Subject: Automatic stir-fry cabinet for canteens

We make catering equipment and sell it from our catalogue to works canteens, schools and central kitchens. They cannot find wok cooks. We want an enclosed automatic stir-fry cabinet: staff load prepared ingredients and an empty pan, shut it, and come back to a cooked dish. It should then clean itself for the next one. We expect to sell 200 a year.

It cooks up to 8 kg at a time. Recipes add solid ingredients in four stages, up to 1.5 litres each and 5 kg together, plus at least eight oils, sauces and other liquids. Portions are prepared ahead, about twenty sets per machine, and whatever holds them goes through the dishwasher. Nobody should lift ingredients above 1.6 m. The food ends up in a standard GN 2/3 pan, 150 mm deep.

With everything fitted and the doors shut, it may take 1.35 m of width, 1.4 m of depth and 2.0 m of height. It must roll through a 900 mm doorway once anything that unbolts is off, and weigh under 400 kg.

Kitchens give us 400 V three-phase from a 32 A five-pin socket, of which we may draw 13.5 kW, cold water at G1/2 and a 40 mm waste pipe. Mains pressure varies, so the cabinet makes its own 3 bar for washing. The drinking water must be protected to EN 1717. Grease must be caught before fumes leave the cabinet.

The kitchen is hot, wet and greasy. Opening a door must stop heat and movement. For the daily scrub, everything that food touches should come out without tools.

This is a middle-priced product: cost matters, but not before reliability. We have a normal catering-equipment works with machining, fabrication and assembly, and the usual suppliers of castings, forgings, plastics, rubber, gears, springs, finishes and electronics.

# The design

## What the brief fixes

The hard case is 8 kg of food that must be tossed, poured and followed by dirty water, all inside a cabinet that passes a 900 mm doorway. The 1.6 m lifting limit decides how the pot is filled. The kitchens offer no gas, so the heat must be electric.

Y is measured from the frame's front, Z from the floor.

## Four jobs around one pot

| Choice | Taken | Alternative, and why it loses |
|---|---|---|
| Stirring | Ribbed pot that spins, tilted 55° | A paddle in a fixed pan must clear the mouth for filling and pouring, and is one more thing to wash |
| Closing | Pot slides 120 mm to a sprung lid that stays put | A 370 mm lid hinged behind the pot would stand up to about Z 1,520, inside the feeder's 235 mm swing about Z 1,500. It would also flex nine liquid hoses every cycle |
| Filling | Tray slid in upright, then turned over above four gates | Tipping the same tray by hand into fixed chambers would raise its pockets to about 1,680 mm, over the lifting limit |
| Heating | Induction | A resistance heater on a spinning pot needs sliding contacts |

The tilt axis is at Y 375, Z 910, and the feeder turns 590 mm above it. The pot unit sweeps 325 mm and the feeder, with its tray's handle, 235 mm, so they pass with 30 mm to spare while the pot is at the bottom of its slide.

Tilting both ways separates food from waste. At 130° forward the lip is about 50 mm above the dish. At 120° to 135° back its lowest edge is at Y 494 to 419, behind the dish, which ends at Y 353. Waste falls on a scrap tray in a sloping basin. Nothing shields the dish from splashes, so it must be out before washing starts; a sensor for that isn't in the model yet.

## Pot diameter against the doorway

The pot is 360 mm inside and holds about 29 litres to the brim. Coil, yoke, wall seal, bearing, gear and encoder stack up beside it to 400 mm from the centre, and the side panel's inner face is at 403 mm. A 400 mm pot adds 40 mm of width. That makes about 896 mm from the latch keepers to the filter hatch's screws, too tight to roll through 900 mm.

The pot is of magnetic 430 stainless, 2 mm thick, enamelled. The coil's former is 10 mm away, with a 5 mm insulating liner in that gap. Boss, driving flange and shaft are also 430, so they expand alike. An infrared sensor views the spot that is lowest during cooking.

The coil should lose about 450 W. A blower sends 12 l/s through the hollow trunnion: 450 / (0.012 × 1.2 × 1,005) = 31 K rise. Leads and air need the 30 mm bore, and this sets the trunnion's 40 mm diameter.

## Moving the pot

Estimated masses are 9 kg for the pot, 24 kg for cradle, coil and spin drive, and 36 kg for the carriage.

| Axis | Needed | Available |
|---|---|---|
| Spin | 8 kg at 180 mm, pot horizontal: 14 N m | 0.64 N m × 40 × 0.7 = 18 N m |
| Tilt | 24 kg taken at 200 mm plus 8 kg at 110 mm: 56 N m | 100 N m |
| Slide, 35° slope | 77 kg × 9.81 × sin 35° + 85 N lid spring = 520 N | 720 N |
| Feeder turn | 5 kg taken at the pocket floors, 179 mm from the axis: 9 N m, plus its own imbalance | 21 N m |

- **Tilt reduction.** A 50:1 worm alone gives 1.27 × 50 × 0.6 = 38 N m, which is too little. A 25:100 spur pair makes the ratio 200:1. At 100 N m the teeth carry 1,000 N.
- **Slide.** One ball screw drives the right carriage bar, and a dowelled tie draws the left. The screw pushes with 520 N at 369 mm from the middle, which gives 192 N m of racking, or 710 N on guide blocks 270 mm apart if one rail takes it all.
- **Wall slots.** A 360 mm disc covers each slot. The slot's far end is 162 mm from the trunnion at either end of travel, so 18 mm of cover remains.
- **Holding.** Spring brakes hold tilt and slide. A self-locking worm holds the feeder.

The remaining torque and force must cover the lid's own weight, seal drag and acceleration, which need measuring.

## A lid that also doses and vents

The pot meets the lid after 110 mm and pushes it back 10 mm. The 4 mm wire spring, at about 3.6 N/mm, rises from 50 to 85 N. The lid turns with the pot on a ball bearing, while nine nozzles stand still inside its shaft.

Boiling at 11.25 kW, the most that reaches the pot, makes 5.0 g/s of steam, roughly 8 l/s. That is about 5 m/s in the 46 mm duct bore. A damper, grease filter and fan follow.

## Gates that stay shut upside down

Each gate has two geared leaves. Its spring gives 33 N at a 26 mm crank, or 0.86 N m. A quarter of the 5 kg load needs about 0.37 N m. The solenoid pulls with 45 N and holds with 105 N, against 45 N from the spring when open. If power fails, the gate shuts.

## Materials and processes at 200 a year

| Pieces | Material | Process and what it asks |
|---|---|---|
| Frame | 304 tube, mostly 40 mm | Sawn, drilled, TIG-welded |
| Panels, doors, cavity, basin | 304 sheet, mostly 1 mm | Laser and brake; ribs keep the seal walls flat |
| Pot, skirt | 430 | Spun: round shapes without press tools |
| Shafts, trunnions, housings | Stainless, 6061 aluminium | Turned |
| Drive gears | C45 | Cut teeth, keyed bores |
| Shroud, drive cover | PPSU | Thermoformed with draft; the coil's field does not heat it |
| Chute | PP | Thermoformed with sloping walls |
| Ingredient tray | PP | Injection moulded: 4,000 a year pay for a tool; 2° draft, 2.5 mm wall |
| Latch keepers, screen housing | 6061 aluminium | Milled |
| Grips, hinge cover | ABS | Printed |
| Door gaskets | Silicone | Hollow profile, mitred |

Welding pulls the frame, and the guide rails cannot follow it. Both rail seats and the screw seat are therefore cast in 3 mm of filled epoxy against one jig. This avoids putting a frame 1.67 m high on a milling machine.

Motors, gearboxes, guides, bearings, coil, generator, pumps, valves and switchgear are bought.

## Water, power and leads

Mains water crosses an air gap into a break tank. A pump rated 5 l/min at 4.5 bar feeds one of three nozzles at a time: pot, back of the lid, or feeder chute. Each nozzle passes 5 l/min at 3 bar. On the way there the lift takes 0.1 bar, 2 m of hose with a 7 mm bore 0.2 bar, the valve 0.25 bar, and bends and unions about 0.4 bar. The pump must therefore give 3.95 bar, and one rated for 3 bar would fall 0.95 bar short. At 8 l/min the losses would grow to about 2.3 bar, and the pump would draw some 7 A, too much for the controller's 5 A output. This one takes 4.2 A. A sheet wall separates the plumbing from the generator, and a drip tray roofs the switchgear.

The door switches and stop button act on a two-channel relay. It drops two contactors in series and removes torque from all four drives. Carriage leads hang in loops. Pot and feeder leads pass through hollow axles and take up the turning in loose spirals.

## Assembly and service

1. Weld the frame, lower in the cavity and weld on the fascia.
2. Fit casters and lid, cast the seats, and fit rails and carriage.
3. Bring the bench-built pot unit in from the front. The 84 mm wall slots pass the trunnions' 76 mm flanges from outside.
4. Fit the tilt drive, then the feeder in the same way.
5. Add fume box, plumbing and controls, then doors, panels and screen.

The grease filter slides out on the right behind two thumb screws. Carriage bars and tie are reamed together and must stay a set.

## Check against the brief

| Target | Verdict |
|---|---|
| 1.35 × 1.4 × 2.0 m | Met: about 1.21 × 1.25 × 1.81 m, screen and inlet included |
| 900 mm doorway | Met: 856 mm with screen and arm off |
| Under 400 kg | To be weighed: a tally of the pieces comes to about 340 kg, and leads and hoses are on top |
| 8 kg batch | Drives sized for it; cooking to be tested |
| Four stages, 1.5 l each, 5 kg | Volume met: about 1.8 l each; sticky food on the gates and feeder balance to be tested |
| Eight liquids | Met: nine |
| Lifting under 1.6 m | Met: tray rim at 1.44 m |
| Portion holders through the dishwasher | PP tray with 2 mm of play each side for growth; to be tested |
| GN 2/3 pan | Met, with about 15 mm under the turning pot unit |
| 400 V, 13.5 kW | Met by a limit: 12 kW heat, 0.45 kW coil loss, 0.6 kW servos and 0.6 kW at 24 V would make 13.65 kW, plus other losses. The controller therefore holds the generator to 11.7 kW from the mains. With 0.6 kW servos and 0.6 kW at 24 V that is 12.9 kW, which leaves 0.6 kW for losses in drives and power supply. The pot gets at most 11.25 kW, 6% less, which slows heating a little; to be measured |
| Water and waste connections | Met: G1/2 and 40 mm |
| 3 bar for washing | Met by the sum: 3 bar at the nozzle needs 3.95 bar at the pump, which is rated for 4.5 bar. The losses are still to be measured, and cleaning with 5 l/min to be tested |
| EN 1717 | Type AB air gap; installation to be tested |
| Grease caught | Filter fitted; capture to be tested |
| Doors stop heat and movement | Missed while the pot runs down: circuit provided, but the upper door's guard lock is still missing; stopping time to be tested |
| Hot, wet, greasy kitchen | To be tested; kitchen air passes through open cooling slots in the rear panel, which must get grease filters, and the heat left in the bays has to be worked out |
| Everything out without tools | Missed: pot, lid, dosing head and feeder need tools. Pot, lid and dosing head must get fastenings worked by hand from the front, liquid hoses must uncouple by hand, and the feeder's chambers, gates and chute must lift out by hand without solenoids and leads; their hold in heat and upside down has to be tested, as has the seal under the pot's nut, and they add cost |
| Middle price, reliability first | Not costed, and no life worked out for bearings, gears, gates and moving leads; both are due before release |

Three further points stay open. The doors have no guard lock and the spin axis no brake, so the pot's run-down matters. The upper door must get a guard lock that releases only when every axis stands still. To be worked out are its place out of the grease, a strike that the thin door can carry, and a safe sign of standstill, for which the controller alone won't do. The dish lifts out only while the pot is parked on the lid, so the controller must park it there before the lock releases. The sliding pot needs two large wall seals, which will wear. They are glued to their discs, so their life has to be tested and a way to change them worked out.

Open points, not yet in the model that follows; all five hold up its release:

- door lock
- hand fastenings for pot, lid and dosing head, and hand couplings for liquid hoses
- feeder chambers, gates and chute that lift out by hand
- dish sensor
- grease filters on the cooling slots

design.py (build123d, millimetres) builds the pieces and their assembly, and ends with product, the parts list, where each made piece names the folder of its shop programs. Its other words: bodies: what moves as one, the first standing still; joins: how the copies of a body hold; joints: a tree, each at 0 in the pose drawn; stops: copies that meet at the end of a range; loops: pins that close a linkage; couples: gears, screws, belts and cables; followers: pushed along until they touch; springs: their two ends; cables: drawn only; order: each copy with the way it comes from, and how far; show: about six seconds of the product at work; yearly: how many are made in a year; spec: the ratings, loads, sizes and flows of such a product; drives: what moves each axis; tools: tool points with their payload; tolerances: datums, sizes and fits that matter, by piece. Part 1 of 6:

FILE: design.py
"""Enclosed stir-fry cooking robot: a pot that spins, tilts and travels to a sprung lid, under a flipping four-gate feeder."""

from collections import defaultdict
from contextlib import contextmanager
from math import acos, atan2, cos, degrees, hypot, pi, radians, sin, sqrt, tan

from build123d import *


# ---------------------------------------------------------------- Sizes: frame and skins
HALF, DEPTH, BASE, TOP = 403, 1004, 110, 1784
TUBE, TALL_TUBE, TUBE_WALL, HEAVY_WALL, BED_WALL, TUBE_CORNER = 40, 60, 1.5, 3, 5, 4
SKIN, TOP_LIP, PANEL_FOOT, PANEL_RETURN = 1, 14, 153, 18
INNER, POST_X = HALF - TUBE, HALF - TUBE / 2
POST_LENGTH, SIDE_LENGTH, CROSS_LENGTH = TOP - BASE, DEPTH - 2 * TUBE, 2 * INNER
FLOOR_Z, FLOOR_T, SILL_Z, BEARER_Y = BASE + TALL_TUBE, 1.5, 478, 810
REAR_SCREW_Z = (220, 720, 1220, 1720)
TOP_SCREW_Y, TOP_HINGE_Y = (502, 914), (60, 90)
CASTER_X, CASTER_INSET, CASTER_PAD, WHEEL_D, CASTER_TRAIL = 345, 70, 10, 75, 25
CASTER_H = BASE - CASTER_PAD
CASTER_HOLES = [(x, y) for x in (-32, 32) for y in (-42, 42)]

# ---------------------------------------------------------------- Sizes: doors, latches, screen
DOOR_W, DOOR_T, DOOR_FACE, LINER_T = 810, 35, -46, 0.8
LOWER_DOOR, UPPER_DOOR = (132, 473), (485, 1782)  # bottom and top edges
PIVOT_X, PIVOT_Y, HINGE_T, HINGE_PIN, BUSH_FLANGE = 388, DOOR_FACE + DOOR_T / 2, 5, 8, 2
DOOR_SWING, DOOR_SWITCH_Y, DOOR_SWITCH_Z, SILL_TOP = 110, 10, (390, 1380), UPPER_DOOR[0] + 30
STAY_LUG, STAY_PIN, STAY_W, STAY_T, STAY_SHOULDER, STAY_POST, LUG_W, LUG_T = (200, 14), (130, 21), 24, 4, 5, 35, 50, 10
STAY_Z = (SILL_Z - TUBE - STAY_POST, TOP - TUBE - SKIN - STAY_POST)
LATCH_BLOCK, LATCH_BLOCK_AT, DOOR_HOLLOW = (40, 50), (7, 12), DOOR_T - SKIN - LINER_T
HINGE_BOLTS = [(x, TUBE / 2 - PIVOT_Y) for x in (-72, -44)]
HINGE_COVER_SCREW, HINGE_COVER_H, HINGE_COVER_WALL = (-7, 50), 27, 2.5
HINGE_COVER = [(19, -18, 8), (19, 140, 8), (-100, 140, 8), (-100, 22, 12), (-30, -18, 8)]  # in plan, from the pivot
PIVOT_BLOCK = (-36, 14, 25, 20)  # from and to along the door, depth, height
GASKET_W, GASKET_H, GASKET_X, GASKET_INSET = 24, 11.5, (-402, 380), 4
GASKET_WALL, GASKET_SHOULDER, HOLLOW_SHOULDER = 1.2, 3, 3.5  # thin walls in Shore 50 A, which bend under the latch
LATCH_X, LATCH_Z, LATCH_ANGLE, LATCH_OPEN = -379, (293, 1134), (-40, -62), -145
CAM_R, CAM_Z, CAM_T, HUB_D, HUB_TOP, LEVER_T, LEVER_W = 48, 3, 4, 34, 40, 12, 31
GRIP, TANG_W = (44, 148), 22
TANG_PLAY = 0.7  # room for the glue and for the plate's rolling tolerance
LATCH_STOP_R, LATCH_STOP_ANGLE = 30, 60
PAD_Y, PAD_H, PAD_SCREWS = 58, 116, (-45, 45)
KEEPER_H, HOOK_H = 130, 40
BADGE, BADGE_AT = (128, 74, 2), (-293, 1712)
SCREEN_W, SCREEN_H, SCREEN_T, SCREEN_CORNER, SCREEN_EDGE, BEZEL_T = 344, 272, 26, 14, 4, 3
SCREEN_AT, SCREEN_LEAN, SCREEN_BEVEL, BACK_T = (-625, -118, 1229), 33, 9, 4
WINDOW, WINDOW_Y, DISPLAY, BUTTON_Y, BUTTON_ROOM = (282, 174), 25, (296, 188), -101, 44
SCREEN_SCREWS = [(x, y) for x in (-155, 155) for y in (-110, 110)]
VESA = [(x, y) for x in (-50, 50) for y in (-50, 50)]  # VESA 100
ARM_Z, ARM_D, ARM_LENGTH, ARM_FLANGE, BRACKET_T = 1260, 32, 300, 10, 3
SCREEN_LEAD, PANEL_LEAD = (-90, -50), (100, 1085)

# ---------------------------------------------------------------- Sizes: axes and cavity
TILT_Y, TILT_Z, FLIP_Z = 375, 910, 1500
COOK, WASH, DRAIN, SERVE = -55, -120, -135, 130  # tilt stations; the pot is fed upright, and spins at 10 rpm as it serves
TILT_BACK, FLIP_TURN = -150, -180  # ends of travel
SLOPE, STROKE = 90 + COOK, 120
CAVITY, CAVITY_REAR, CAVITY_NECK, LID_WALL = 258, 820, 625, 410
SLOT_W, DISC_D, AXLE_PORT = 84, 360, 58
WALL_RIB, WALL_RIB_N, WALL_RIB_SPAN = (15, 30), 165, (-325, 405)
BASIN_X, BASIN_Y, BASIN_LENGTH, BASIN_DEPTH, BASIN_GUTTER, BASIN_BEND, BASIN_FALL = 200, 43, 657, (58, 66), 30, 4, 1.5
DRAIN_ALONG, DRAIN_D, DRAIN_LENGTH = 617, 40, 45
SCRAP_TRAY, SCRAP_ALONG = (380, 290, 40), 505
DISH, DISH_BODY, DISH_DEPTH, DISH_Y = (354, 325), (327, 298, 30), 150, 190  # EN 631 GN 2/3, 13 l
CARRIER, CARRIER_SPAN, CARRIER_T, CARRIER_PEG = (212, 246, 90), (45, 385), 1.5, (231, 215)  # leg, foot, height
LANCE_D, LANCE_WALL, LANCE_TAP = 14, 2.5, (10, 12)  # M10x1 for the nozzle, and its depth
LANCE_AT, LANCE, RINSE_LANCE = (-150, 765, 430), (210, 65, 40, 60), (60, 45, 40, 36)  # first leg, bend, radius, last leg
FEEDER_RINSE_Z, LID_RINSE_AT, LANCE_COLLAR = 1285, (0, -85), (30, 4)
DUCT_X, DUCT_D, DUCT = 95, 50, (150, -COOK, 100, 100)
COLLAR_R, COLLAR_H = 135, 40
FUME_SPAN, FUME_W, FUME_H, FUME_Y, FUME_T, FUME_END = (-320, 397), 190, 154, 820, 1.5, -280
FUME_SCREWS = [(x, y) for x in (-240, -40, 160, 360) for y in (-107, 107)]
FUME_FEET, FUME_STRAP, FUME_DRAIN, FUME_STUB, DAMPER_UPSTAND = (-125, 125), (28, 270, 3), (-235, -40), 40, 10
FILTER, FILTER_Z, LEDGE, PORT_T = (676, 180, 20), 30, (12, 4), 3
HATCH, HATCH_T, HATCH_SCREWS = (232, 54), 2, [(-106, 0), (106, 0)]
FAN_AT, AIR_INLET_Z, SEAL_T, SEAL_GAP = (-150, 100), 1700, 2, 1.6
FAN_HOLES = [(x, y) for x in (-45, 45) for y in (-45, 45)]

# ---------------------------------------------------------------- Sizes: pot unit, from the tilt axis
POT_R, POT_T, POT_FLOOR, POT_FLAT, POT_NECK, POT_RIM, MOUTH_R, RIM_R = 180, 2, -110, 50, 160, 240, 160, 178
BOWL_Z = POT_FLOOR + sqrt(POT_R**2 - POT_FLAT**2)
COIL_GAP, COIL_LINER, COIL_FOOT, RIBS, FERRITES = 10, 5, -125, 3, 8
COIL_R = POT_R + POT_T + COIL_GAP
COIL_X, COIL_SCREWS = 76, (-25, 25)
YOKE_X, YOKE_W, UPRIGHT_T, BEAM_Z, DECK_Z, BEAM_T, DECK_T = 204, 100, 8, -200, -150, 4, 3
HOUSING_D, HOUSING_FLANGE, HOUSING_FOOT, HOUSING_TOP = 66, 104, -222, -141
SPIN_BEARINGS, FLANGE_Z, BOSS_Z, DRIVE_PIN_R = (-210, -165), -140, -124, 32
GEARBOX_PCD, HOUSING_ANGLES, DIAGONALS = 84, (20, 160, 200, 340), (45, 135, 225, 315)
TRUNNION_D, TRUNNION_BORE, TRUNNION_FLANGE, TRUNNION_PCD, DISC_X, DISC_T = 40, 30, 76, 60, 250, 2
SHROUD_R, SHROUD_TOP, SHROUD_LIP, SHROUD_T, RING_PCD = (224, 232), 125, 246, 2, 480
RING_R, RING_T, BAND_T, UPSTAND_H, RING_RIM_H = (POT_R + POT_T + 3, 248), 4, 1.5, 16, 14
SKIRT_Z, SKIRT_T, SKIRT_LINE = 152, 1.5, [(POT_R + POT_T + 0.1, 0), (194, 0, 5), (204, 7, 5), (207, 19)]
COVER, COVER_DEPTH, COVER_FLANGE, COVER_T, COVER_WALL = (360, 200, 50), 112, (416, 236, 60), 2.35, 2
COVER_SCREWS, FORM_RADIUS = [(x, y) for x in (-196, 196) for y in (-25, 25)], 2
LARGE_WORM, SMALL_WORM = (90, 70, 40, 60), (70, 56, 30, 46)  # box, height, centre distance, motor
COVER_EDGE_SCREWS, YOKE_EARTH = [(x, y) for x in (-110, 0, 110) for y in (-110, 110)], (165, -30)
SENSOR_R, SENSOR_BOSS, SENSOR_HOLES = COIL_R + 20, 18, (-10, 10)

# ---------------------------------------------------------------- Sizes: carriage, along and across the slope
RAIL_X, STUB_X, BLOCK_U, RAIL_SPAN, RAIL_PITCH = 306, 280, 135, (-190, 310), 60
OVERRUN, BUFFER_N, SHIM = 2, 26, 3
LEAD_U, LEAD_BAR_T, LEAD_SLOTS = (215, 265), 3, (344, 393)  # where the leads are tied to carriage and frame
LEAD_WAYS = [(388, 7), (381, 7), (374, 7), (367, 4), (360, 3), (354, 3), (348, 3)]  # x and diameter of each lead
LEAD_BOX_U, LEAD_BOX_N, LEAD_BOX_T, PILLAR, TRUNNION_END = (-95, 200), 95, 1.5, 55, 344
PILLAR_U, PILLAR_N = (-84, 184), 82
BLOWER_AT, BLOWER_INLET, BLOWER_EARS = (140, 22), 64, [(40, 40), (-40, -40)]
TILT_SPIRAL, FLIP_SPIRAL, SPIRAL_TURNS, FLIP_LEAD_Y = (42, 76), (32, 56), 1.5, 120  # inner and outer radius
BLOCK_HOLES, BLOCK_THREAD = [(x, y) for x in (-16, 16) for y in (-18, 18)], 6  # HGH20CA, M5 x 6
RAIL_HOLES = range(RAIL_SPAN[0] + 10, RAIL_SPAN[1], RAIL_PITCH)
UCP208 = dict(bore=40, height=49.2, length=184, bolts=137, width=54, foot=18, slot=(21, 17), bolt=14, pin=(80, 19), ring=53, span=(-19, 29.5), grub=8, grub_at=23)  # JIS B 1559
UCP204 = dict(bore=20, height=33.3, length=127, bolts=95, width=38, foot=14, slot=(19, 13), bolt=10, pin=(55, 12), ring=29, span=(-12.7, 18.8), grub=5, grub_at=15)  # JIS B 1559
BLOCK_PIN = (4, 26)
BAR_W, BAR_T, BAR_SPAN, TIE_U, TIE = 60, 12, (-180, 485), 460, (50, 12)
BAR_TOP = -UCP208["height"]
BED_TOP = BAR_TOP - BAR_T - 30 - SHIM
BED_N = BED_TOP - TUBE / 2
BED_SPAN = [(y - TILT_Y + BED_N * sin(radians(SLOPE))) / cos(radians(SLOPE)) for y in (TUBE, DEPTH - TUBE)]
TIE_SCREWS, PLATE_SCREWS = [(-12, -12), (12, 12)], (-90, 0, 90, 185)
TIE_PINS, TIE_PIN_SEAT, TIE_PIN_HOLE = [(18, -13), (-18, 13)], 7.98, 8.02  # dowels of 8: tight in the tie, sliding in the bars
SCREW_X, SCREW_LEAD, NUT_PCD, NUT_U, SUPPORT_U, SHIFT_MOTOR_U = 369, 5, 38, -190, -215, -305
NUT_PLATE_T = 10
LIMIT_U = (NUT_U, NUT_U + NUT_PLATE_T + STROKE)  # each limit switch sees the face of the nut plate that comes toward it
SUPPORT_PAD_T, SUPPORT_HOLES = 8, [(u, n) for u in (-253, -283) for n in (-26, 26)]
PLATE_X, PLATE_T = RAIL_X + BAR_W / 2, 6
TILT_MODULE, TILT_TEETH, TILT_PINION_AT, TILT_WHEEL_X = 2, (25, 100), (100, 75), (344, 354, 372)
TILT_PINION_Z, FLIP_PINION_Z, BACKLASH = (16, 38), (17, 33), 0.12
STOP_R, STOP_ANGLE, STOP_PIN, BUFFER_D = 68, 310, 10, 20
STOP_SEAT = STOP_PIN - 0.02
ENCODER_X, ENCODER_T, ENCODER_FOOT, ENCODER_HOLES = 380, 3, [(-132, -20), (-132, 20)], (-34, 34)

# ---------------------------------------------------------------- Sizes: lid, along the cooking axis
LID_FACE, LID_R, LID_SEAL_T, LID_T, LID_SHAFT_D = 350, 185, 3, 2, 48
LID_Z = LID_FACE + LID_SEAL_T
SEAT_T, HOLDER_H, HOLDER_PCD, CAP_PCD, CAP_T = 6, 116, 103, 81, 3
HOLDER_Z = LID_WALL + SKIN + SEAT_T
SLEEVE, LID_SPRING_D, LID_SPRING_WIRE = (-8, 92), 58, 4  # so long that a push on the lid's rim does not wedge it
LID_SPRING_LENGTH = HOLDER_Z + SLEEVE[0] - LID_Z - LID_T
DOSING_TUBE_D, DOSING_TUBE_LENGTH, TUBE_SEAL = 38, 184, (44, 6)
HOSE_D, NOZZLE_D, NOZZLE_WALL, NOZZLE_PCD = 7, 6, 0.8, 25
NOZZLE, NOZZLE_LENGTH = (206, 30, 18, 36), 246  # first leg, bend, radius, last leg; the straight one in the middle

# ---------------------------------------------------------------- Sizes: feeder, from the flip axis
FEEDER_X, FEEDER_Y, FEEDER_FLOOR, FEEDER_TOP, FEEDER_T = 225, 172, -190, 90, 2
FEEDER_FLOOR_Y, FEEDER_KNEE, HOOD_LIP, HOOD_LIP_ANGLE = 135, -155, 20, 20
FEEDER_SCREWS = [(y, FEEDER_TOP - 14) for y in (-130, 0, 130)]
GATE_X, GATE_PLATE_T, GATE_PIVOTS, LEAF_ANGLE, GATE_SWING = 170, 3, (14, 134), 30, 60
GATE_MODULE, GATE_TEETH, SECTOR_X, SECTOR_T, CRANK_R = 2, 60, 178.5, 5, 26
GATE_SHAFT_D, GATE_FLAT, LEAF_SPAN, LEAF_SCREWS, LEAF_T = 8, 3, (6.5, 169.5), (46, 130), 1.5
SOLENOID_X, SOLENOID_Y, SOLENOID_TOP, PLUNGER_COLLAR = 194, 147, -63, -14
SOLENOID_D, SOLENOID_LENGTH, SOLENOID_HOLES = 38, 78, [(y, z) for y in (-15, 15) for z in (5, -83)]
GATE_STROKE = CRANK_R * sin(radians(GATE_SWING))
GATE_SPRING_D, GATE_SPRING_WIRE = 21, 1.5
DIVIDER_Y, DIVIDER_Z, DIVIDER_T, CENTRE_T, HALVING = (11, 137), (-60, -6), 1.5, 12, 10
CENTRE_END, CENTRE_SCREW_Z, CENTRE_TAP, DRIVER_HOLE = DIVIDER_Y[1] - DIVIDER_T / 2, sum(DIVIDER_Z) / 2, 12, 10
TRAY_Z, TRAY_T, TRAY_DEPTH, TRAY_POCKET, TRAY_FRONT = -63.5, 2.5, 118, (148, 118, 25), -226
TRAY_PLAY, TRAY_EAR, TRAY_NOTCH = 2, 180, 3.5  # the play each side lets the tray grow up to 100 C
RUNNER, RUNNER_SPAN, PLUNGER_Z = 6, (-132, 108), TRAY_Z + 1.7
TRAY_POCKETS = [(x, y) for x in (-82, 82) for y in (-74, 74)]
GUIDE, GUIDE_H, GUIDE_RAMP, GUIDE_SCREWS, READER_Y, READER_HOLES = 8, 12, (28, 8), (-120, -50, 50, 120), 70, (-42, 42)
READER_WINDOW = (66, 50, 4)  # lets the reader's field through the floor
CHUTE, CHUTE_H, CHUTE_MOUTH, CHUTE_FLANGE, CHUTE_T = (336, 286, 50), 118, 190, (392, 326, 60), 2
CHUTE_SCREWS = [(x, y) for x in (-185, 185) for y in (-80, 80)]
AXLE_D, AXLE_FLANGE, AXLE_PCD, AXLE_RING_T, FLIP_HUB = 20, 54, 40, 8, 40
FLIP_MODULE, FLIP_TEETH, FLIP_PINION_AT, FLIP_WHEEL_X, FLIP_PCD = 1.5, (24, 96), (72, 54), (334, 344, 358), 66
FLIP_PLATE_X, FLIP_PLATE_SCREWS, FLIP_STOP_R, FLIP_STOP_ANGLE = RAIL_X + TUBE / 2, (-20, 100), 45, 345
FEEDER_BEAM_TOP = FLIP_Z - UCP204["height"]

# ---------------------------------------------------------------- Sizes: dosing and controls
CHANNELS, CHANNEL_PITCH, RACK_Y, RACK_T, PUMP_Z, PUMP_HOLES = 9, 68, (45, 260), 1.5, 280, (-28, 28)
DETERGENT_X, *CHANNEL_X = [(k - CHANNELS / 2) * CHANNEL_PITCH for k in range(CHANNELS + 1)]
DECK = FLOOR_Z + FLOOR_T
RACK_SCREWS = [(x, 218) for x in (-272, 272)]
CONTROL_Y, CONTROL_Z, CONTROL_T = 842, (490, 972), 2
DRIP_TRAY, WET_X, WET_SPAN, WET_NOTCH = (514, 134, 15), 36, (410, 995), (-115, -25)
# Bought units on two screws: middle, then width, length and height.
CONTROLS = {
    "Breaker": ([(-204, 575)], (72, 90, 70)),
    "Mains filter": ([(-120, 575)], (90, 120, 60)),
    "Contactor": ([(-48, 575), (2, 575)], (45, 85, 85)),
    "Safety relay": ([(54, 575)], (45, 100, 85)),
    "Power supply": ([(160, 575)], (150, 125, 60)),
    "Servo drive": ([(-180, 750), (-55, 750)], (110, 130, 55)),
    "Brushless driver": ([(70, 750), (180, 750)], (85, 120, 40)),
    "Branch breaker": ([(-22, 905)], (36, 85, 70)),
    "Controller": ([(-140, 905)], (180, 90, 50)),
}
PLANT = {
    "Generator": ([(195, 820)], (310, 250, 180)),
    "Wash pump": ([(-200, 520)], (90, 150, 95)),
    "Detergent pump": ([(-200, 690)], (60, 80, 65)),
    "Break tank": ([(-190, 865)], (130, 150, 190)),
    "Water valve": ([(-290, y) for y in (900, 780, 670, 560)], (45, 60, 85)),  # tank, pot, lid, feeder
}
BOARD, BOARD_T, BOARD_AT, STANDOFF = (220, 90), 1.6, (115, 905), 10
BOARD_PLUGS, BOARD_PLUG_Y, BOARD_SUPPLY, BOARD_BUS = range(-84, 85, 14), 28, (-94, -29), (75, -29)
BOARD_HOLES = [(x, y) for x in (-105, 0, 105) for y in (-40, 40)]
STOP_BUTTON_AT, INLET_AT, ISOLATOR_AT, WATER_AT = (170, 1300), (300, 560), (300, 720), (-310, 370)
COOLING_AT, COOLING_HOLES = [(195, 270), (-150, 1090)], [(x, y) for x in (-52.5, 52.5) for y in (-52.5, 52.5)]
LANE, RISER, ROD_D, LACING_BAR, LACING_Z = 976, 348, 6, (20, 4), (440, 661, 972)
EARTH_AT, PANEL_EARTH, STUD_H = (-23, 503), (900, 560), 16
ISOLATOR_HOLES = [(x, y) for x in (-24, 24) for y in (-24, 24)]
INLET_PCD, DRAIN_Z = 85, 298

# ---------------------------------------------------------------- Features that many pieces share
X, Y, Z, CUT = Vector(1, 0, 0), Vector(0, 1, 0), Vector(0, 0, 1), Mode.SUBTRACT
SIDES = (-1, 1)
SLIP = 0.04  # comes off a shaft that slides into a bearing ring or a hub
PITCH = {3: 0.5, 4: 0.7, 5: 0.8, 6: 1, 8: 1.25, 10: 1.5, 12: 1.75, 14: 2}
RIVET, RIVET_LENGTH = {3: 5, 4: 6, 5: 7, 6: 9, 10: 13}, {3: 7.5, 4: 8.5, 5: 10, 6: 12, 10: 18}  # flush rivet nuts: hole, length as set
CLEAR = {3: 3.4, 4: 4.5, 5: 5.5, 6: 6.6, 8: 9, 10: 11}
STAINLESS, ALUMINIUM, ACETAL = "stainless steel 304", "aluminium 6061-T6", "acetal (POM)"
PALE, BLACK = "#dfe8e6 plastic", "black plastic"
PIECES = {}


def made(name, material=STAINLESS, finish="stainless steel", **more):
    """Enters a piece that the shop makes in the parts list."""
    PIECES[name] = dict(folder=name.lower().replace(" ", "_"), material=material, finish=finish, **more)
    return lambda function: function


def bought(name, sold_as, finish="stainless steel", **more):
    """Enters a bought piece in the parts list."""
    PIECES[name] = dict(bought=sold_as, finish=finish, **more)
    return lambda function: function


def thread(d, start, end, male=False, pitch=None):
    return {"male": male, "d": d, "pitch": pitch or PITCH[d], "from": list(start), "to": list(end)}


def polar(r, angle, about=(0, 0)):
    return about[0] + r * cos(radians(angle)), about[1] + r * sin(radians(angle))


def bolt_circle(d, angles=DIAGONALS, about=(0, 0)):
    return [polar(d / 2, a, about) for a in angles]


def outline(*corners):
    """A sketch through corners (x, y) or (x, y, radius)."""
    with BuildSketch() as sketch:
        Polygon(*[c[:2] for c in corners], align=None)
        for x, y, radius in (c for c in corners if len(c) == 3):
            fillet(sketch.vertices().sort_by_distance((x, y, 0))[0], radius)
    return sketch.sketch


def oblong(w, h, r=0, at=(0, 0)):
    with BuildSketch() as sketch, Locations(at):
        RectangleRounded(w, h, r) if r else Rectangle(w, h)
    return sketch.sketch


def slab(sketch, start, end, plane=Plane.XY, mode=Mode.ADD):
    """Extrudes a sketch between two levels over a plane."""
    extrude(plane.offset(start) * sketch, end - start, dir=plane.z_dir, mode=mode)


def block(x0, x1, y0, y1, z0, z1, mode=Mode.ADD):
    with Locations(((x0 + x1) / 2, (y0 + y1) / 2, (z0 + z1) / 2)):
        Box(abs(x1 - x0), abs(y1 - y0), abs(z1 - z0), mode=mode)


def boss(d, start, end, spots=((0, 0),), plane=Plane.XY, mode=Mode.ADD):
    with Locations(*[plane.location * Pos(u, v, (start + end) / 2) for u, v in spots]):
        Cylinder(d / 2, abs(end - start), mode=mode)


def holes(d, start, end, spots=((0, 0),), plane=Plane.XY):
    boss(d, start, end, spots, plane, CUT)


def spun(sketch, mode=Mode.ADD):
    """Revolves a sketch of (radius, height) about Z."""
    revolve(Plane.XZ * sketch, Axis.Z, mode=mode)


def turned(start, outside, inside=(), lead=0.5):
    """Revolves steps of (diameter, up to height) about Z; every outer corner has a lead-in chamfer."""
    def stairs(steps):
        levels = [start] + [z for _, z in steps]
        return [(d / 2, z) for k, (d, _) in enumerate(steps) for z in levels[k:k + 2]]

    ring, corners = stairs(outside) + stairs(inside or [(0, outside[-1][1])])[::-1], []
    for a, b, c in zip(ring[-1:] + ring, ring, ring[1:] + ring[:1]):
        into, away = Vector(b) - Vector(a), Vector(c) - Vector(b)
        if b[0] and into.cross(away).Z > 0 and min(into.length, away.length) > 3 * lead:
            corners += [tuple(Vector(b) + way.normalized() * lead)[:2] for way in (-into, away)]
        else:
            corners.append(b)
    spun(outline(*corners))


def wall_section(points, t, r=None):
    """The section of a bent or spun sheet that lies to the left of the points; a third number is that corner's inside radius."""
    spots = [Vector(p[:2]) for p in points]
    ways = [(b - a).normalized() for a, b in zip(spots, spots[1:])]
    near, far = [], []
    for point, spot, into, away in zip(points, spots, ways[:1] + ways, ways + ways[-1:]):
        other, turn = spot + Z.cross(into + away) * (t / (1 + into.dot(away))), into.cross(away).Z
        inside = point[2] if len(point) > 2 else r or t
        radii = [(), ()] if abs(turn) < 1e-9 else [(inside + t,), (inside,)][::1 if turn > 0 else -1]
        near.append((spot.X, spot.Y, *radii[0]))
        far.append((other.X, other.Y, *radii[1]))
    return outline(*near, *far[::-1])


def pan(w, l, t, side_depth, end_depth, bend=1):
    """A sheet with its outer face on z = 0 and four flanges folded down at a radius of bend thicknesses, with relieved corners."""
    relief, gap = (bend + 1.5) * t, t + 0.3
    for across, along, depth, plane in ((w, l, side_depth, Plane.XZ), (l, w, end_depth, Plane.YZ)):
        a = across / 2
        slab(wall_section([(a, -depth), (a, 0), (-a, 0), (-a, -depth)], t, bend * t), relief - along / 2, along / 2 - relief, plane)
        for s in SIDES:
            slab(oblong(t, depth - relief, at=(s * (a - t / 2), -(depth + relief) / 2)), gap - along / 2, along / 2 - gap, plane)


def tube_corner(wall):
    return max(TUBE_CORNER, 1.5 * wall)


def box_tube(start, end, plane, w=TUBE, h=TUBE, wall=TUBE_WALL):
    corner = tube_corner(wall)
    slab(oblong(w, h, corner) - oblong(w - 2 * wall, h - 2 * wall, corner - wall), start, end, plane)


def bent_tube(d, wall, first, angle, radius, last):
    """A tube that rises along Z and bends toward -Y."""
    corner = first + radius * tan(radians(angle / 2))
    with BuildLine(Plane.YZ) as path:
        FilletPolyline((0, 0), (0, corner), polar(corner - first + last, 90 + angle, (0, corner)), radius=radius)
    with BuildSketch() as section:
        Circle(d / 2)
        Circle(d / 2 - wall, mode=CUT)
    sweep(section.sketch, path.wire())


def tube_tip(first, angle, radius, last):
    """The far end of a bent tube; z points out of it."""
    return Pos(0, *polar(last, 90 + angle, polar(radius, angle, (-radius, first)))) * Rot(angle, 0, 0)


def gear(module, teeth, backlash=BACKLASH, phase=0):
    """A sketch of involute teeth at 20 degrees, the first tooth at phase."""
    pitch_r = module * teeth / 2
    base, tip, root = pitch_r * cos(radians(20)), pitch_r + module, pitch_r - 1.25 * module
    involute = lambda r: tan(acos(min(base / r, 1))) - acos(min(base / r, 1))
    half = lambda r: degrees((pi * module / 2 - backlash) / (2 * pitch_r) + involute(pitch_r) - involute(r))
    low = max(base, root + 0.35 * module)
    foot = half(low) + degrees(0.25 * module / root)
    with BuildSketch() as sketch:
        with BuildLine():
            edges = []
            for a in (phase + k * 360 / teeth for k in range(teeth)):
                for s in SIDES:
                    edges.append(Edge.make_line(polar(root, a + s * foot), polar(low, a + s * half(low))))
                    edges.append(Edge.make_three_point_arc(*[polar(r, a + s * half(r)) for r in (low, pitch_r, tip)]))
                edges.append(Edge.make_three_point_arc(*[polar(tip, a + s * half(tip)) for s in (-1, 0, 1)]))
                edges.append(Edge.make_line(polar(root, a + foot), polar(root, a + 360 / teeth - foot)))
            add(edges)
        make_face()
    return sketch.sketch


KEYS = {18: (6, 3.5, 2.8), 20: (6, 3.5, 2.8), 35: (10, 5, 3.3)}  # DIN 6885 by shaft: width, depth in shaft, depth in hub


def key_shape(d, middle, length):
    with BuildSketch() as sketch, Locations((0, middle)):
        SlotOverall(length, KEYS[d][0], rotation=90)
    return sketch.sketch


def key_seat(d, middle, length):
    slab(key_shape(d, middle, length), d / 2 - KEYS[d][1], d, Plane.YZ, CUT)


def keyway(d, start, end):
    block(0, d / 2 + KEYS[d][2], -KEYS[d][0] / 2, KEYS[d][0] / 2, start, end, CUT)


def ring(outer, inner, t, drilled=()):
    """A flat ring; drilled lists (diameter, spots)."""
    with BuildPart() as part:
        boss(outer, 0, t)
        holes(inner, 0, t)
        for d, spots in drilled:
            holes(d, 0, t, spots)
    return part.part


def plate(sketch, t, drilled=(), plane=Plane.XY):
    """A flat plate; drilled lists (diameter, spots)."""
    with BuildPart() as part:
        slab(sketch, 0, t, plane)
        for d, spots in drilled:
            holes(d, 0, t, spots, plane)
    return part.part


def block_pins(pin, **_):
    """Where a pillow block's foot is pinned: along it, and along the shaft."""
    return [(s * pin[0], s * pin[1]) for s in SIDES]


def rim_edges(part, z):
    """Where pockets meet a flange at that height."""
    return [e for f in part.faces().filter_by(Plane.XY) if abs(f.center().Z - z) < 0.01 for w in f.inner_wires() for e in w.edges()]


def tub(w, l, r, depth, draft, edge, grow=0):
    """A drafted pocket that hangs from z = 0, with a round bottom edge; grow moves its whole skin outward."""
    lean = depth * tan(radians(draft))
    with BuildPart() as part:
        loft([Pos(0, 0, z) * oblong(w + 2 * g, l + 2 * g, r + g) for z, g in ((0, grow), (-depth - grow, grow - lean))])
        fillet(part.edges().group_by(Axis.Z)[0], edge + grow)
    return part.part


# ---------------------------------------------------------------- Frame: TIG-welded tube
@made("Front post")
def make_front_post():
    with BuildPart() as part:
        box_tube(0, POST_LENGTH, Plane.XY)
        holes(RIVET[3], TUBE / 4, TUBE / 2, [(DOOR_SWITCH_Y - TUBE / 2, z + dz - BASE) for z in DOOR_SWITCH_Z for dz in SENSOR_HOLES], Plane.YZ)
    return part.part


@made("Rear post")
def make_rear_post():
    with BuildPart() as part:
        box_tube(0, POST_LENGTH, Plane.XY)
        holes(RIVET[5], -TUBE / 2, -TUBE / 4, [(0, z - BASE) for z in REAR_SCREW_Z], Plane.XZ)
    return part.part


@made("Base rail")
def make_base_rail():
    with BuildPart() as part:
        box_tube(-SIDE_LENGTH / 2, SIDE_LENGTH / 2, Plane.XZ, h=TALL_TUBE)
    return part.part


@made("Side rail")
def make_side_rail():
    with BuildPart() as part:
        box_tube(-SIDE_LENGTH / 2, SIDE_LENGTH / 2, Plane.XZ)
    return part.part


@made("Top rail")
def make_top_rail():
    with BuildPart() as part:
        box_tube(-SIDE_LENGTH / 2, SIDE_LENGTH / 2, Plane.XZ)
        holes(RIVET[5], TUBE / 4, TUBE / 2, [(0, y - DEPTH / 2) for y in TOP_SCREW_Y + TOP_HINGE_Y])
    return part.part


@made("Cross rail")
def make_cross_rail():
    with BuildPart() as part:
        box_tube(-INNER, INNER, Plane.YZ)
    return part.part


@made("Hinge rail")
def make_hinge_rail():
    with BuildPart() as part:
        box_tube(-INNER, INNER, Plane.YZ, wall=HEAVY_WALL)
        holes(RIVET[6], TUBE / 4, TUBE / 2, [(PIVOT_X + x, 0) for x, _ in HINGE_BOLTS])
    return part.part


@made("Stub")
def make_stub():
    with BuildPart() as part:
        box_tube(0, INNER - STUB_X, Plane.YZ, h=TALL_TUBE)
    return part.part


@made("Rail bed")
def make_rail_bed():
    low, high = BED_SPAN
    mitre = TUBE * tan(radians(SLOPE))
    with BuildPart() as part:
        box_tube(-high - TUBE, TUBE - low, Plane.XZ, wall=BED_WALL)
        slab(outline((low - mitre, -TUBE), (high - mitre, -TUBE), (high + mitre, TUBE), (low + mitre, TUBE)), -TUBE, TUBE, Plane.YZ, Mode.INTERSECT)
        holes(5, TUBE / 4, TUBE / 2, [(0, u) for u in RAIL_HOLES])
        holes(3, TUBE / 4, TUBE / 2, [(u, n) for u in LIMIT_U for n in SENSOR_HOLES], Plane.YZ)
    return part.part


@made("Feeder beam")
def make_feeder_beam():
    with BuildPart() as part:
        box_tube(TILT_Y + TUBE - DEPTH, TILT_Y - TUBE, Plane.XZ, wall=HEAVY_WALL)
        holes(RIVET[UCP204["bolt"]], TUBE / 4, TUBE / 2, [(0, s * UCP204["bolts"] / 2) for s in SIDES])
        holes(BLOCK_PIN[0], TUBE / 4, TUBE / 2, [spot[::-1] for spot in block_pins(**UCP204)])
        holes(RIVET[5], TUBE / 4, TUBE / 2, [(0, FUME_Y - TILT_Y + y) for y in FUME_FEET])
        holes(RIVET[6], -TUBE / 2, -TUBE / 4, [(y, 0) for y in FLIP_PLATE_SCREWS], Plane.YZ)
    return part.part


@made("Lacing bar")
def make_lacing_bar():
    return plate(oblong(*LACING_BAR), CROSS_LENGTH)


@made("Sill bead")
def make_sill_bead():
    """Blunts the edge that the dish is lifted over."""
    with BuildPart() as part:
        boss(ROD_D, 0, 2 * CAVITY - 4)
    return part.part


@made("Caster pad")
def make_caster_pad():
    return plate(oblong(100, 120, 6), CASTER_PAD, [(8, CASTER_HOLES)])


@made("Post pad")
def make_post_pad():
    return plate(oblong(2 * (PAD_Y - TUBE), PAD_H), 6, [(6, [(0, z) for z in PAD_SCREWS])], Plane.YZ)


@made("Arm pad")
def make_arm_pad():
    """As deep as the post, so that a push on the screen goes into both of its walls."""
    spots = [(PAD_Y - TUBE, z) for z in PAD_SCREWS]
    with BuildPart() as part:
        block(0, TUBE, 0, TUBE, -PAD_H / 2, PAD_H / 2)
        holes(6, 0, 13, spots, Plane.YZ)
        holes(5, 0, 17, spots, Plane.YZ)
    return part.part


@made("Support pad")
def make_support_pad():
    return plate(oblong(SUPPORT_U - SHIFT_MOTOR_U, 72, 4, ((SUPPORT_U + SHIFT_MOTOR_U) / 2, 0)), SUPPORT_PAD_T, [(6, SUPPORT_HOLES)], Plane.YZ)


def feet(units):
    """The two screws of each bought unit."""
    return [(x, y + s * (size[1] / 2 + 8)) for spots, size in units.values() for x, y in spots for s in SIDES]


@made("Floor")
def make_floor():
    with BuildPart() as part:
        block(-POST_X, POST_X, TUBE + 2, DEPTH - TUBE - 2, 0, FLOOR_T)
        block(2 - INNER, INNER - 2, TUBE / 2, DEPTH - TUBE / 2, 0, FLOOR_T)
        holes(RIVET[5], 0, FLOOR_T, feet(PLANT) + RACK_SCREWS)
    return part.part


@made("Wet wall")
def make_wet_wall():
    """Shuts tank, pumps and valves off from the generator beside them and the switchgear above."""
    roof, (front, rear) = SILL_Z - TUBE, WET_SPAN
    under_basin, behind_basin, bearer = roof - 54, BASIN_Y + BASIN_LENGTH + 10, BEARER_Y - TUBE / 2 + 5
    with BuildPart() as part:
        slab(wall_section([(WET_X, DECK), (WET_X, roof), (3 - INNER, roof)], SKIN), -rear, -front, Plane.XZ)
        block(-INNER, INNER, front, behind_basin, under_basin, roof, CUT)
        block(-INNER, INNER, front, bearer, roof - 8, roof, CUT)
        slab(oblong(WET_NOTCH[1] - WET_NOTCH[0], 70, 8, (sum(WET_NOTCH) / 2, rear)), roof - SKIN, roof, mode=CUT)
    return part.part


# ---------------------------------------------------------------- Skins
def side_panel(s):
    """Hooks round the front post and is screwed to the rear one."""
    out = HALF + SKIN
    points = [(s * (HALF - PANEL_RETURN), -SKIN), (s * out, -SKIN), (s * out, DEPTH + SKIN), (s * (INNER + 5), DEPTH + SKIN)]
    slab(wall_section(points[::s], SKIN), PANEL_FOOT, TOP - 2)
    holes(CLEAR[5], -DEPTH - SKIN, -DEPTH, [(s * POST_X, z) for z in REAR_SCREW_Z], Plane.XZ)


@made("Left panel")
def make_left_panel():
    with BuildPart() as part:
        side_panel(-1)
        holes(CLEAR[6], -HALF - SKIN, -HALF, [(PAD_Y, z + dz) for z in (*LATCH_Z, ARM_Z) for dz in PAD_SCREWS], Plane.YZ)
        holes(12, -HALF - SKIN, -HALF, [PANEL_LEAD], Plane.YZ)
        holes(22.3, -HALF - SKIN, -HALF, [STOP_BUTTON_AT], Plane.YZ)  # IEC 60947-5-1, 22 mm, behind the screen's top edge
    return part.part


@made("Right panel")
def make_right_panel():
    with BuildPart() as part:
        side_panel(1)
        slab(oblong(HATCH[0] + 5, HATCH[1] + 5, 8), 0, 10, Plane(PORT), CUT)
    return part.part


@made("Rear panel")
def make_rear_panel():
    top = TOP - TOP_LIP
    with BuildPart() as part:
        with BuildSketch(Plane.XZ):
            add(oblong(2 * HALF - 6, top - PANEL_FOOT, 3, (0, (top + PANEL_FOOT) / 2)))
            with Locations(*COOLING_AT):
                with GridLocations(0, 12, 1, 8):
                    SlotOverall(90, 7, mode=CUT)
            with Locations((-150, 230), (150, 1090)):
                with GridLocations(0, 12, 1, 6):
                    SlotOverall(160, 7, mode=CUT)
        extrude(amount=SKIN)
        holes(CLEAR[4], 0, SKIN, [(x + u, z + v) for x, z in COOLING_AT for u, v in COOLING_HOLES], Plane.XZ)
        holes(CLEAR[4], 0, SKIN, bolt_circle(INLET_PCD, about=INLET_AT) + [(ISOLATOR_AT[0] + u, ISOLATOR_AT[1] + v) for u, v in ISOLATOR_HOLES], Plane.XZ)
        holes(CLEAR[5], 0, SKIN, [(s * POST_X, z) for s in SIDES for z in REAR_SCREW_Z], Plane.XZ)
        for d, spot in ((104, (FAN_AT[0], FUME.position.Z + FAN_AT[1])), (50.4, (0, DRAIN_Z)), (56, INLET_AT), (10, ISOLATOR_AT), (22.3, WATER_AT)):
            holes(d, 0, SKIN, [spot], Plane.XZ)
        holes(OVERFLOW_D + 4, 0, SKIN, [(TANK_AT[0] + TANK_OVERFLOW[0], DECK + TANK_OVERFLOW[1])], Plane.XZ)
    return part.part


@made("Top panel")
def make_top_panel():
    out = HALF + 2 * SKIN + 0.2
    with BuildPart() as part:
        slab(wall_section([(out, -TOP_LIP), (out, SKIN), (-out, SKIN), (-out, -TOP_LIP)], SKIN), -DEPTH - SKIN, SKIN, Plane.XZ)
        holes(CLEAR[5], 0, SKIN, [(s * POST_X, y) for s in SIDES for y in TOP_SCREW_Y + TOP_HINGE_Y])
        holes(7, 0, SKIN, [HINGE_COVER_SCREW], Plane(PIVOT))  # room for the screw's tip
    return part.part


@made("Fascia")
def make_fascia():
    edge, low, high = HALF - PANEL_RETURN - 1, SILL_TOP, TOP - TUBE - 4
    with BuildPart() as part:
        block(-edge, edge, -SKIN, 0, FLOOR_Z - TUBE + 1, TOP)
        slab(oblong(2 * CAVITY, high - low, 6, (0, (high + low) / 2)), 0, SKIN, Plane.XZ, CUT)
        slab(oblong(690, SILL_Z - TUBE - DECK, 10, (0, (SILL_Z - TUBE + DECK) / 2)), 0, SKIN, Plane.XZ, CUT)
        slab(oblong(60, HINGE_T + 2, at=(PIVOT_X - 57, SILL_Z + HINGE_T / 2)), 0, SKIN, Plane.XZ, CUT)
    return part.part


# ---------------------------------------------------------------- Wet cavity, basin and fume way: seam-welded
def cavity_line():
    """The inside of the rear walls and the roof, from the floor up."""
    on_lid_wall = lambda y: TILT_Z + (LID_WALL - (y - TILT_Y) * cos(radians(SLOPE))) / sin(radians(SLOPE))
    roof = TOP - TUBE - SKIN
    return [(CAVITY_REAR, SILL_Z + SKIN), (CAVITY_REAR, on_lid_wall(CAVITY_REAR)), (CAVITY_NECK, on_lid_wall(CAVITY_NECK)), (CAVITY_NECK, roof), (0, roof)]


POT = Pos(0, TILT_Y, TILT_Z)
SLIDE = POT * Rot(SLOPE, 0, 0)  # y runs up the slope
LID = POT * Rot(COOK, 0, 0)  # z runs up the slope
FEEDER = Pos(0, TILT_Y, FLIP_Z)
PIVOT = Pos(PIVOT_X, PIVOT_Y, 0)
SCREEN = Pos(SCREEN_AT) * Rot(90 - SCREEN_LEAN, 0, 0)
BASIN = Pos(0, BASIN_Y, SILL_Z) * Rot(-BASIN_FALL, 0, 0)  # y runs down the fall
DRAIN_FOOT = (BASIN * Pos(0, DRAIN_ALONG, -BASIN_DEPTH[1] - SKIN)).position - Z * DRAIN_LENGTH
FUME = Pos(0, FUME_Y, FEEDER_BEAM_TOP + FUME_STRAP[2])
PORT = FUME * Plane((FUME_SPAN[1] + PORT_T, 0, FILTER_Z + FILTER[2] / 2), Y, X).location
LANCE_FOOT = Pos(LANCE_AT) * Rot(0, 0, 30)
FEEDER_RINSE = Pos(0, CAVITY_NECK + 50, FEEDER_RINSE_Z) * Rot(90, 0, 180)  # sprays up the chute when the feeder is three quarters over
LID_RINSE = LID * Plane((*LID_RINSE_AT, LID_WALL - 16), Y, -Z).location * tube_tip(*RINSE_LANCE).inverse()
DUCT_END = (LID * Pos(DUCT_X, -DUCT[2], LID_WALL + SKIN + DUCT[0])).position + Vector(0, DUCT[2], DUCT[3])


@made("Cavity side")
def make_cavity_side():
    (_, floor), (_, knee), (_, neck), _, _ = cavity_line()
    rear, upper, roof = CAVITY_REAR + 6, CAVITY_NECK + 6, TOP - TUBE
    with BuildPart() as part:
        with BuildSketch(Plane.YZ):
            add(outline((0, floor), (rear, floor), (rear, knee + 2), (upper, neck + 2), (upper, roof), (0, roof)))
            with Locations(polar(STROKE / 2, SLOPE, (TILT_Y, TILT_Z))):
                SlotCenterToCenter(STROKE, SLOT_W, rotation=SLOPE, mode=CUT)
        extrude(amount=SKIN)
        holes(AXLE_PORT, 0, SKIN, [(TILT_Y, FLIP_Z)], Plane.YZ)
    return part.part


@made("Wall rib")
def make_wall_rib():
    """Keeps the cavity side flat where the wall seal runs."""
    with BuildPart() as part:
        box_tube(-WALL_RIB_SPAN[1], -WALL_RIB_SPAN[0], Plane.XZ, *WALL_RIB)
    return part.part


@made("Cavity back")
def make_cavity_back():
    with BuildPart() as part:
        slab(wall_section(cavity_line()[::-1], SKIN), -CAVITY, CAVITY, Plane.YZ)
        holes(78, LID_WALL - 1, LID_WALL + 3, plane=Plane(LID))
        holes(DUCT_D - 4, LID_WALL - 1, LID_WALL + 3, [(DUCT_X, 0)], Plane(LID))
        holes(LANCE_D + 0.4, LID_WALL - 1, LID_WALL + 3, [LID_RINSE_AT], Plane(LID))
        holes(LANCE_D + 0.4, -CAVITY_NECK - SKIN, -CAVITY_NECK, [(0, FEEDER_RINSE_Z)], Plane.XZ)
        with BuildSketch(Plane.XZ.offset(-CAVITY_NECK)), Locations((0, AIR_INLET_Z)), GridLocations(140, 12, 2, 3):
            SlotOverall(120, 5)  # the exhaust fan draws its air from the dry bay through these
        extrude(amount=-SKIN, mode=CUT)
    return part.part


@made("Cavity floor")
def make_cavity_floor():
    length = CAVITY_REAR + 6
    shape = oblong(2 * CAVITY + 12, length, at=(0, length / 2)) - oblong(2 * BASIN_X, BASIN_LENGTH, 3, (0, BASIN_Y + BASIN_LENGTH / 2))
    return plate(shape, SKIN, [(LANCE_D + 0.4, [LANCE_AT[:2]])])


BASIN_DROP = BASIN_LENGTH * tan(radians(BASIN_FALL))
BASIN_CROSS_FALL = (BASIN_DEPTH[1] - BASIN_DEPTH[0]) / (BASIN_X - BASIN_GUTTER)


@made("Basin")
def make_basin():
    """A trough under the whole swing of the pot's lip, which falls to its middle and to the drain at the rear."""
    side = [(BASIN_X, 2 * BASIN_DROP), (BASIN_X, -BASIN_DEPTH[0]), (BASIN_GUTTER, -BASIN_DEPTH[1])]
    with BuildPart() as part:
        slab(wall_section(side + [(-x, z) for x, z in side[::-1]], SKIN, BASIN_BEND), -BASIN_LENGTH, 0, Plane.XZ)
        split(bisect_by=Plane.XY.rotated((BASIN_FALL, 0, 0)), keep=Keep.BOTTOM)
        holes(DRAIN_D - 4, -2 * BASIN_DEPTH[1], 0, [(0, DRAIN_ALONG)])
    return part.part


def basin_end(top):
    a, foot = BASIN_X + 5, -BASIN_DEPTH[1] - 4
    return plate(outline((-a, top), (-a, foot, 5), (a, foot, 5), (a, top)), SKIN, plane=Plane.XZ)


@made("Basin front")
def make_basin_front():
    return basin_end(0)


@made("Basin back")
def make_basin_back():
    return basin_end(BASIN_DROP)


@made("Drain")
def make_drain():
    with BuildPart() as part:
        add(ring(DRAIN_D, DRAIN_D - 3, 2 * DRAIN_LENGTH))
        split(bisect_by=Plane(Pos(0, 0, DRAIN_LENGTH) * Rot(-BASIN_FALL, 0, 0)), keep=Keep.BOTTOM)
    return part.part


@made("Scrap tray")
def make_scrap_tray():
    """Lies in the basin where the pot is washed, and keeps the scraps out of the drain."""
    w, l, h = SCRAP_TRAY
    with BuildPart() as part:
        pan(w, l, SKIN, h, h)
        with BuildSketch(), GridLocations(20, 88, 18, 3):
            SlotOverall(76, 2, rotation=90)
        extrude(amount=-SKIN, mode=CUT)
    return part.part


def lance_tube(legs):
    with BuildPart() as part:
        bent_tube(LANCE_D, LANCE_WALL, *legs)
        holes(LANCE_TAP[0], -LANCE_TAP[1], 1, plane=Plane(tube_tip(*legs)))
    return part.part


def lance_thread(legs):
    return [thread(LANCE_TAP[0], *[(tube_tip(*legs) * Pos(0, 0, z)).position for z in (0, -LANCE_TAP[1])], pitch=1)]


@made("Wash lance", threads=lance_thread(LANCE))
def make_wash_lance():
    return lance_tube(LANCE)


@made("Rinse lance", threads=lance_thread(RINSE_LANCE))
def make_rinse_lance():
    return lance_tube(RINSE_LANCE)


@made("Lance collar")
def make_lance_collar():
    """Carries a lance on the dry side of the thin cavity wall."""
    return ring(LANCE_COLLAR[0], LANCE_D + 0.1, LANCE_COLLAR[1])


CARRIER_PEGS = [(s * CARRIER_PEG[0], CARRIER_PEG[1]) for s in SIDES]


@made("Dish carrier")
def make_dish_carrier():
    """Bridges the basin on two pegs. The dish hangs in its fork by the rim, and the basin's front edge keeps it there."""
    (leg, foot, h), (w, l, r) = CARRIER, DISH_BODY
    side = [(-foot, 0), (-leg, 0), (-leg, h - CARRIER_T)]
    with BuildPart() as part:
        slab(wall_section(side + [(-x, z) for x, z in side[::-1]], CARRIER_T), -CARRIER_SPAN[1], -CARRIER_SPAN[0], Plane.XZ)
        slab(oblong(w + 6, 2 * l + 6, r + 3, (0, DISH_Y - l / 2)), 0, h, mode=CUT)
        holes(9, 0, CARRIER_T, CARRIER_PEGS)
    return part.part


@made("Fume collar")
def make_fume_collar():
    with BuildPart() as part:
        turned(0, [(2 * (COLLAR_R + SKIN), COLLAR_H)], [(2 * COLLAR_R, COLLAR_H)])
    return part.part


@made("Fume duct")
def make_fume_duct():
    with BuildPart() as part:
        bent_tube(DUCT_D, 2, *DUCT)
    return part.part


@made("Fume box")
def make_fume_box():
    a, h = FUME_W / 2, FUME_H
    with BuildPart() as part:
        slab(wall_section([(-a - 22, h), (-a, h), (-a, 0), (a, 0), (a, h), (a + 22, h)], FUME_T), *FUME_SPAN, Plane.YZ)
        holes(DUCT_D, 0, FUME_T, [(DUCT_X, DUCT_END.Y - FUME_Y)])
        holes(LANCE_D - 2 * LANCE_WALL, 0, FUME_T, [FUME_DRAIN])
        holes(RIVET[3], h, h + FUME_T, FUME_SCREWS)
        holes(94, -a, FUME_T - a, [FAN_AT], Plane.XZ)
        holes(RIVET[3], -a, FUME_T - a, [(FAN_AT[0] + u, FAN_AT[1] + v) for u, v in FAN_HOLES], Plane.XZ)
    return part.part


@made("Fume box end")
def make_fume_box_end():
    a = FUME_W / 2 - FUME_T - 0.1
    return plate(outline((-a, 0, 2), (a, 0, 2), (a, FUME_H), (-a, FUME_H)), FUME_T, plane=Plane.YZ)


@made("Fume box strap")
def make_fume_box_strap():
    return plate(oblong(*FUME_STRAP[:2], 4), FUME_STRAP[2], [(CLEAR[5], [(0, y) for y in FUME_FEET])])


@made("Fume drain")
def make_fume_drain():
    """Takes condensate and grease from the box's floor to the waste."""
    return ring(LANCE_D, LANCE_D - 2 * LANCE_WALL, FUME_STUB)


LEDGE_SPAN = (FUME_END + 2, FUME_SPAN[1] - 1)


@made("Filter ledge")
def make_filter_ledge():
    with BuildPart() as part:
        slab(oblong(*LEDGE), *LEDGE_SPAN, Plane.YZ)
    return part.part


def filter_slot():
    return oblong(FILTER[1] + 4, FILTER[2] + 4, 2)

@made("Filter port")
def make_filter_port():
    """Closes the box just behind the right panel; the filter slides out through it."""
    middle = FILTER_Z + FILTER[2] / 2
    low, high = -4 - middle, FUME_H + FUME_T - middle
    return plate(oblong(FUME_W + 44, high - low, 1, (0, (low + high) / 2)) - filter_slot(), PORT_T, [(RIVET[5], HATCH_SCREWS)])


@made("Filter hatch")
def make_filter_hatch():
    return plate(oblong(*HATCH, 6), HATCH_T, [(CLEAR[5], HATCH_SCREWS)])


@made("Hatch seal", "rubber FKM", "black rubber")
def make_hatch_seal():
    return plate(oblong(*HATCH, 6) - filter_slot(), SEAL_T, [(CLEAR[5], HATCH_SCREWS)])


def fume_top(inset, width):
    start, end = FUME_END - 5 + inset, FUME_SPAN[1] + PORT_T - inset
    return oblong(end - start, width, 4, ((start + end) / 2, 0))


@made("Fume box lid")
def make_fume_box_lid():
    return plate(fume_top(0, FUME_W + 44), FUME_T, [(CLEAR[3], FUME_SCREWS)])


@made("Fume box seal", "rubber FKM", "black rubber")
def make_fume_box_seal():
    return plate(fume_top(0, FUME_W + 36) - fume_top(10, FUME_W), SEAL_T, [(CLEAR[3], FUME_SCREWS)])


@made("Damper seal", "rubber FKM", "black rubber")
def make_damper_seal():
    return ring(DUCT_D + 10, DUCT_D, SEAL_T)


@made("Control plate")
def make_control_plate():
    back = CAVITY_REAR + SKIN - CONTROL_Y
    with BuildPart() as part:
        slab(wall_section([(246, back), (246, 0), (-246, 0), (-246, back)], CONTROL_T), *CONTROL_Z)
        holes(RIVET[5], 0, CONTROL_T, feet(CONTROLS), Plane.XZ)
        holes(4.2, 0, CONTROL_T, [(BOARD_AT[0] + x, BOARD_AT[1] + z) for x, z in BOARD_HOLES], Plane.XZ)
    return part.part


@made("Drip tray")
def make_drip_tray():
    """Roofs the switchgear, under every hose joint of the rear bay; its corners are welded shut."""
    w, l, h = DRIP_TRAY
    with BuildPart() as part:
        pan(w, l, SKIN, h, h)
    return part.part


@made("Pump rack")
def make_pump_rack():
    front, back = RACK_Y
    with BuildPart() as part:
        slab(wall_section([(front, 25), (front, 0), (back, 0), (back, 150)], RACK_T), -340, 340, Plane.YZ)
        holes(CLEAR[5], 0, RACK_T, RACK_SCREWS)
        holes(38, -back, RACK_T - back, [(x, PUMP_Z - DECK) for x in CHANNEL_X], Plane.XZ)
        holes(RIVET[3], -back, RACK_T - back, [(x + u, PUMP_Z - DECK) for x in CHANNEL_X for u in PUMP_HOLES], Plane.XZ)
    return part.part


# ---------------------------------------------------------------- Doors: the face lies on z = 0, with y upward from the door's middle
def door_pan(edges, latch_z):
    h, latch = edges[1] - edges[0], (LATCH_X, latch_z - sum(edges) / 2)
    with BuildPart() as part:
        pan(DOOR_W, h, SKIN, DOOR_T, DOOR_T)
        holes(10.4, -h / 2, h / 2, [(PIVOT_X, -DOOR_T / 2)], Plane.XZ)
        holes(10.4, -SKIN, 0, [latch])
        holes(CLEAR[6], -SKIN, 0, [polar(LATCH_STOP_R, LATCH_STOP_ANGLE, latch)])
    return part.part


def lug_slot(edges):
    return oblong(LUG_W + 0.2, LUG_T + 0.2, at=(STAY_LUG[0], STAY_Z[edges == UPPER_DOOR] + LUG_T / 2 - sum(edges) / 2))


def door_liner(edges):
    return plate(oblong(DOOR_W - 2 * SKIN - 0.2, edges[1] - edges[0] - 2 * SKIN - 0.2) - lug_slot(edges), LINER_T)


def door_core(edges):
    return plate(oblong(DOOR_W - 150, edges[1] - edges[0] - 8) - lug_slot(edges), DOOR_HOLLOW)


@made("Upper door")
def make_upper_door():
    return door_pan(UPPER_DOOR, LATCH_Z[1])


@made("Lower door")
def make_lower_door():
    return door_pan(LOWER_DOOR, LATCH_Z[0])


@made("Upper liner")
def make_upper_liner():
    return door_liner(UPPER_DOOR)


@made("Lower liner")
def make_lower_liner():
    return door_liner(LOWER_DOOR)


@bought("Upper core", "mineral wool insulation board 660 x 1289 x 33", "#c9b877 paint", material="mineral wool", grams=2200)
def make_upper_core():
    return door_core(UPPER_DOOR)


@bought("Lower core", "mineral wool insulation board 660 x 333 x 33", "#c9b877 paint", material="mineral wool", grams=580)
def make_lower_core():
    return door_core(LOWER_DOOR)


@made("Pivot block")
def make_pivot_block():
    start, end, depth, h = PIVOT_BLOCK
    return plate(oblong(end - start, depth, at=((start + end) / 2, 0)), h, [(10, [(0, 0)])])


@made("Latch pad")
def make_latch_pad():
    """Spans the door, so that a pull on the lever goes into both skins."""
    stop_at = polar(LATCH_STOP_R, LATCH_STOP_ANGLE)
    with BuildPart() as part:
        slab(oblong(*LATCH_BLOCK, at=LATCH_BLOCK_AT), -DOOR_HOLLOW, 0)
        for d, depth, spot in ((10, 18, (0, 0)), (8.5, 24, (0, 0)), (6, 13, stop_at), (5, 17, stop_at)):
            holes(d, -depth, 0, [spot])
    return part.part


STAY_SHUT = Vector(STAY_PIN) - Vector(STAY_LUG)
STAY_OPEN = Vector(STAY_PIN) - Vector(PIVOT_X, PIVOT_Y) - (Vector(STAY_LUG) - Vector(PIVOT_X, PIVOT_Y)).rotate(Axis.Z, DOOR_SWING)


@made("Door stay")
def make_door_stay():
    """The end of its slot stops the door."""
    with BuildPart() as part:
        with BuildSketch():
            SlotCenterPoint((STAY_OPEN.length / 2, 0), (0, 0), STAY_W)
            SlotCenterPoint((STAY_OPEN.length / 2 + 25, 0), (50.2, 0), 8.3, mode=CUT)
            Circle(5, mode=CUT)
        extrude(amount=STAY_T)
    return part.part


@made("Stay lug")
def make_stay_lug():
    root, a = DOOR_FACE + SKIN - STAY_LUG[1], LUG_W / 2
    return plate(outline((-a, root), (a, root), (a, -20), (11, 12, 6), (-11, 12, 6), (-a, -20)), LUG_T, [(6, [(0, 0)])])


@made("Stay post")
def make_stay_post():
    with BuildPart() as part:
        slab(oblong(STAY_POST, TUBE - 2), 0, STAY_POST)
        holes(6, 0, 11)
        holes(5, 0, 15)
    return part.part


def gasket_corners(wall, shoulder):
    side, crown, knee = GASKET_W - wall, GASKET_H - wall, GASKET_H - shoulder
    return [(wall, wall), (side, wall), (side, knee), (GASKET_W - shoulder, crown), (shoulder, crown), (wall, knee)]


GASKET_SECTION, GASKET_HOLLOW = gasket_corners(0, GASKET_SHOULDER), gasket_corners(GASKET_WALL, HOLLOW_SHOULDER)
GASKET_ACROSS = GASKET_X[1] - GASKET_X[0]
GASKET_UPPER, GASKET_LOWER = (top - bottom - 2 * GASKET_INSET for bottom, top in (UPPER_DOOR, LOWER_DOOR))
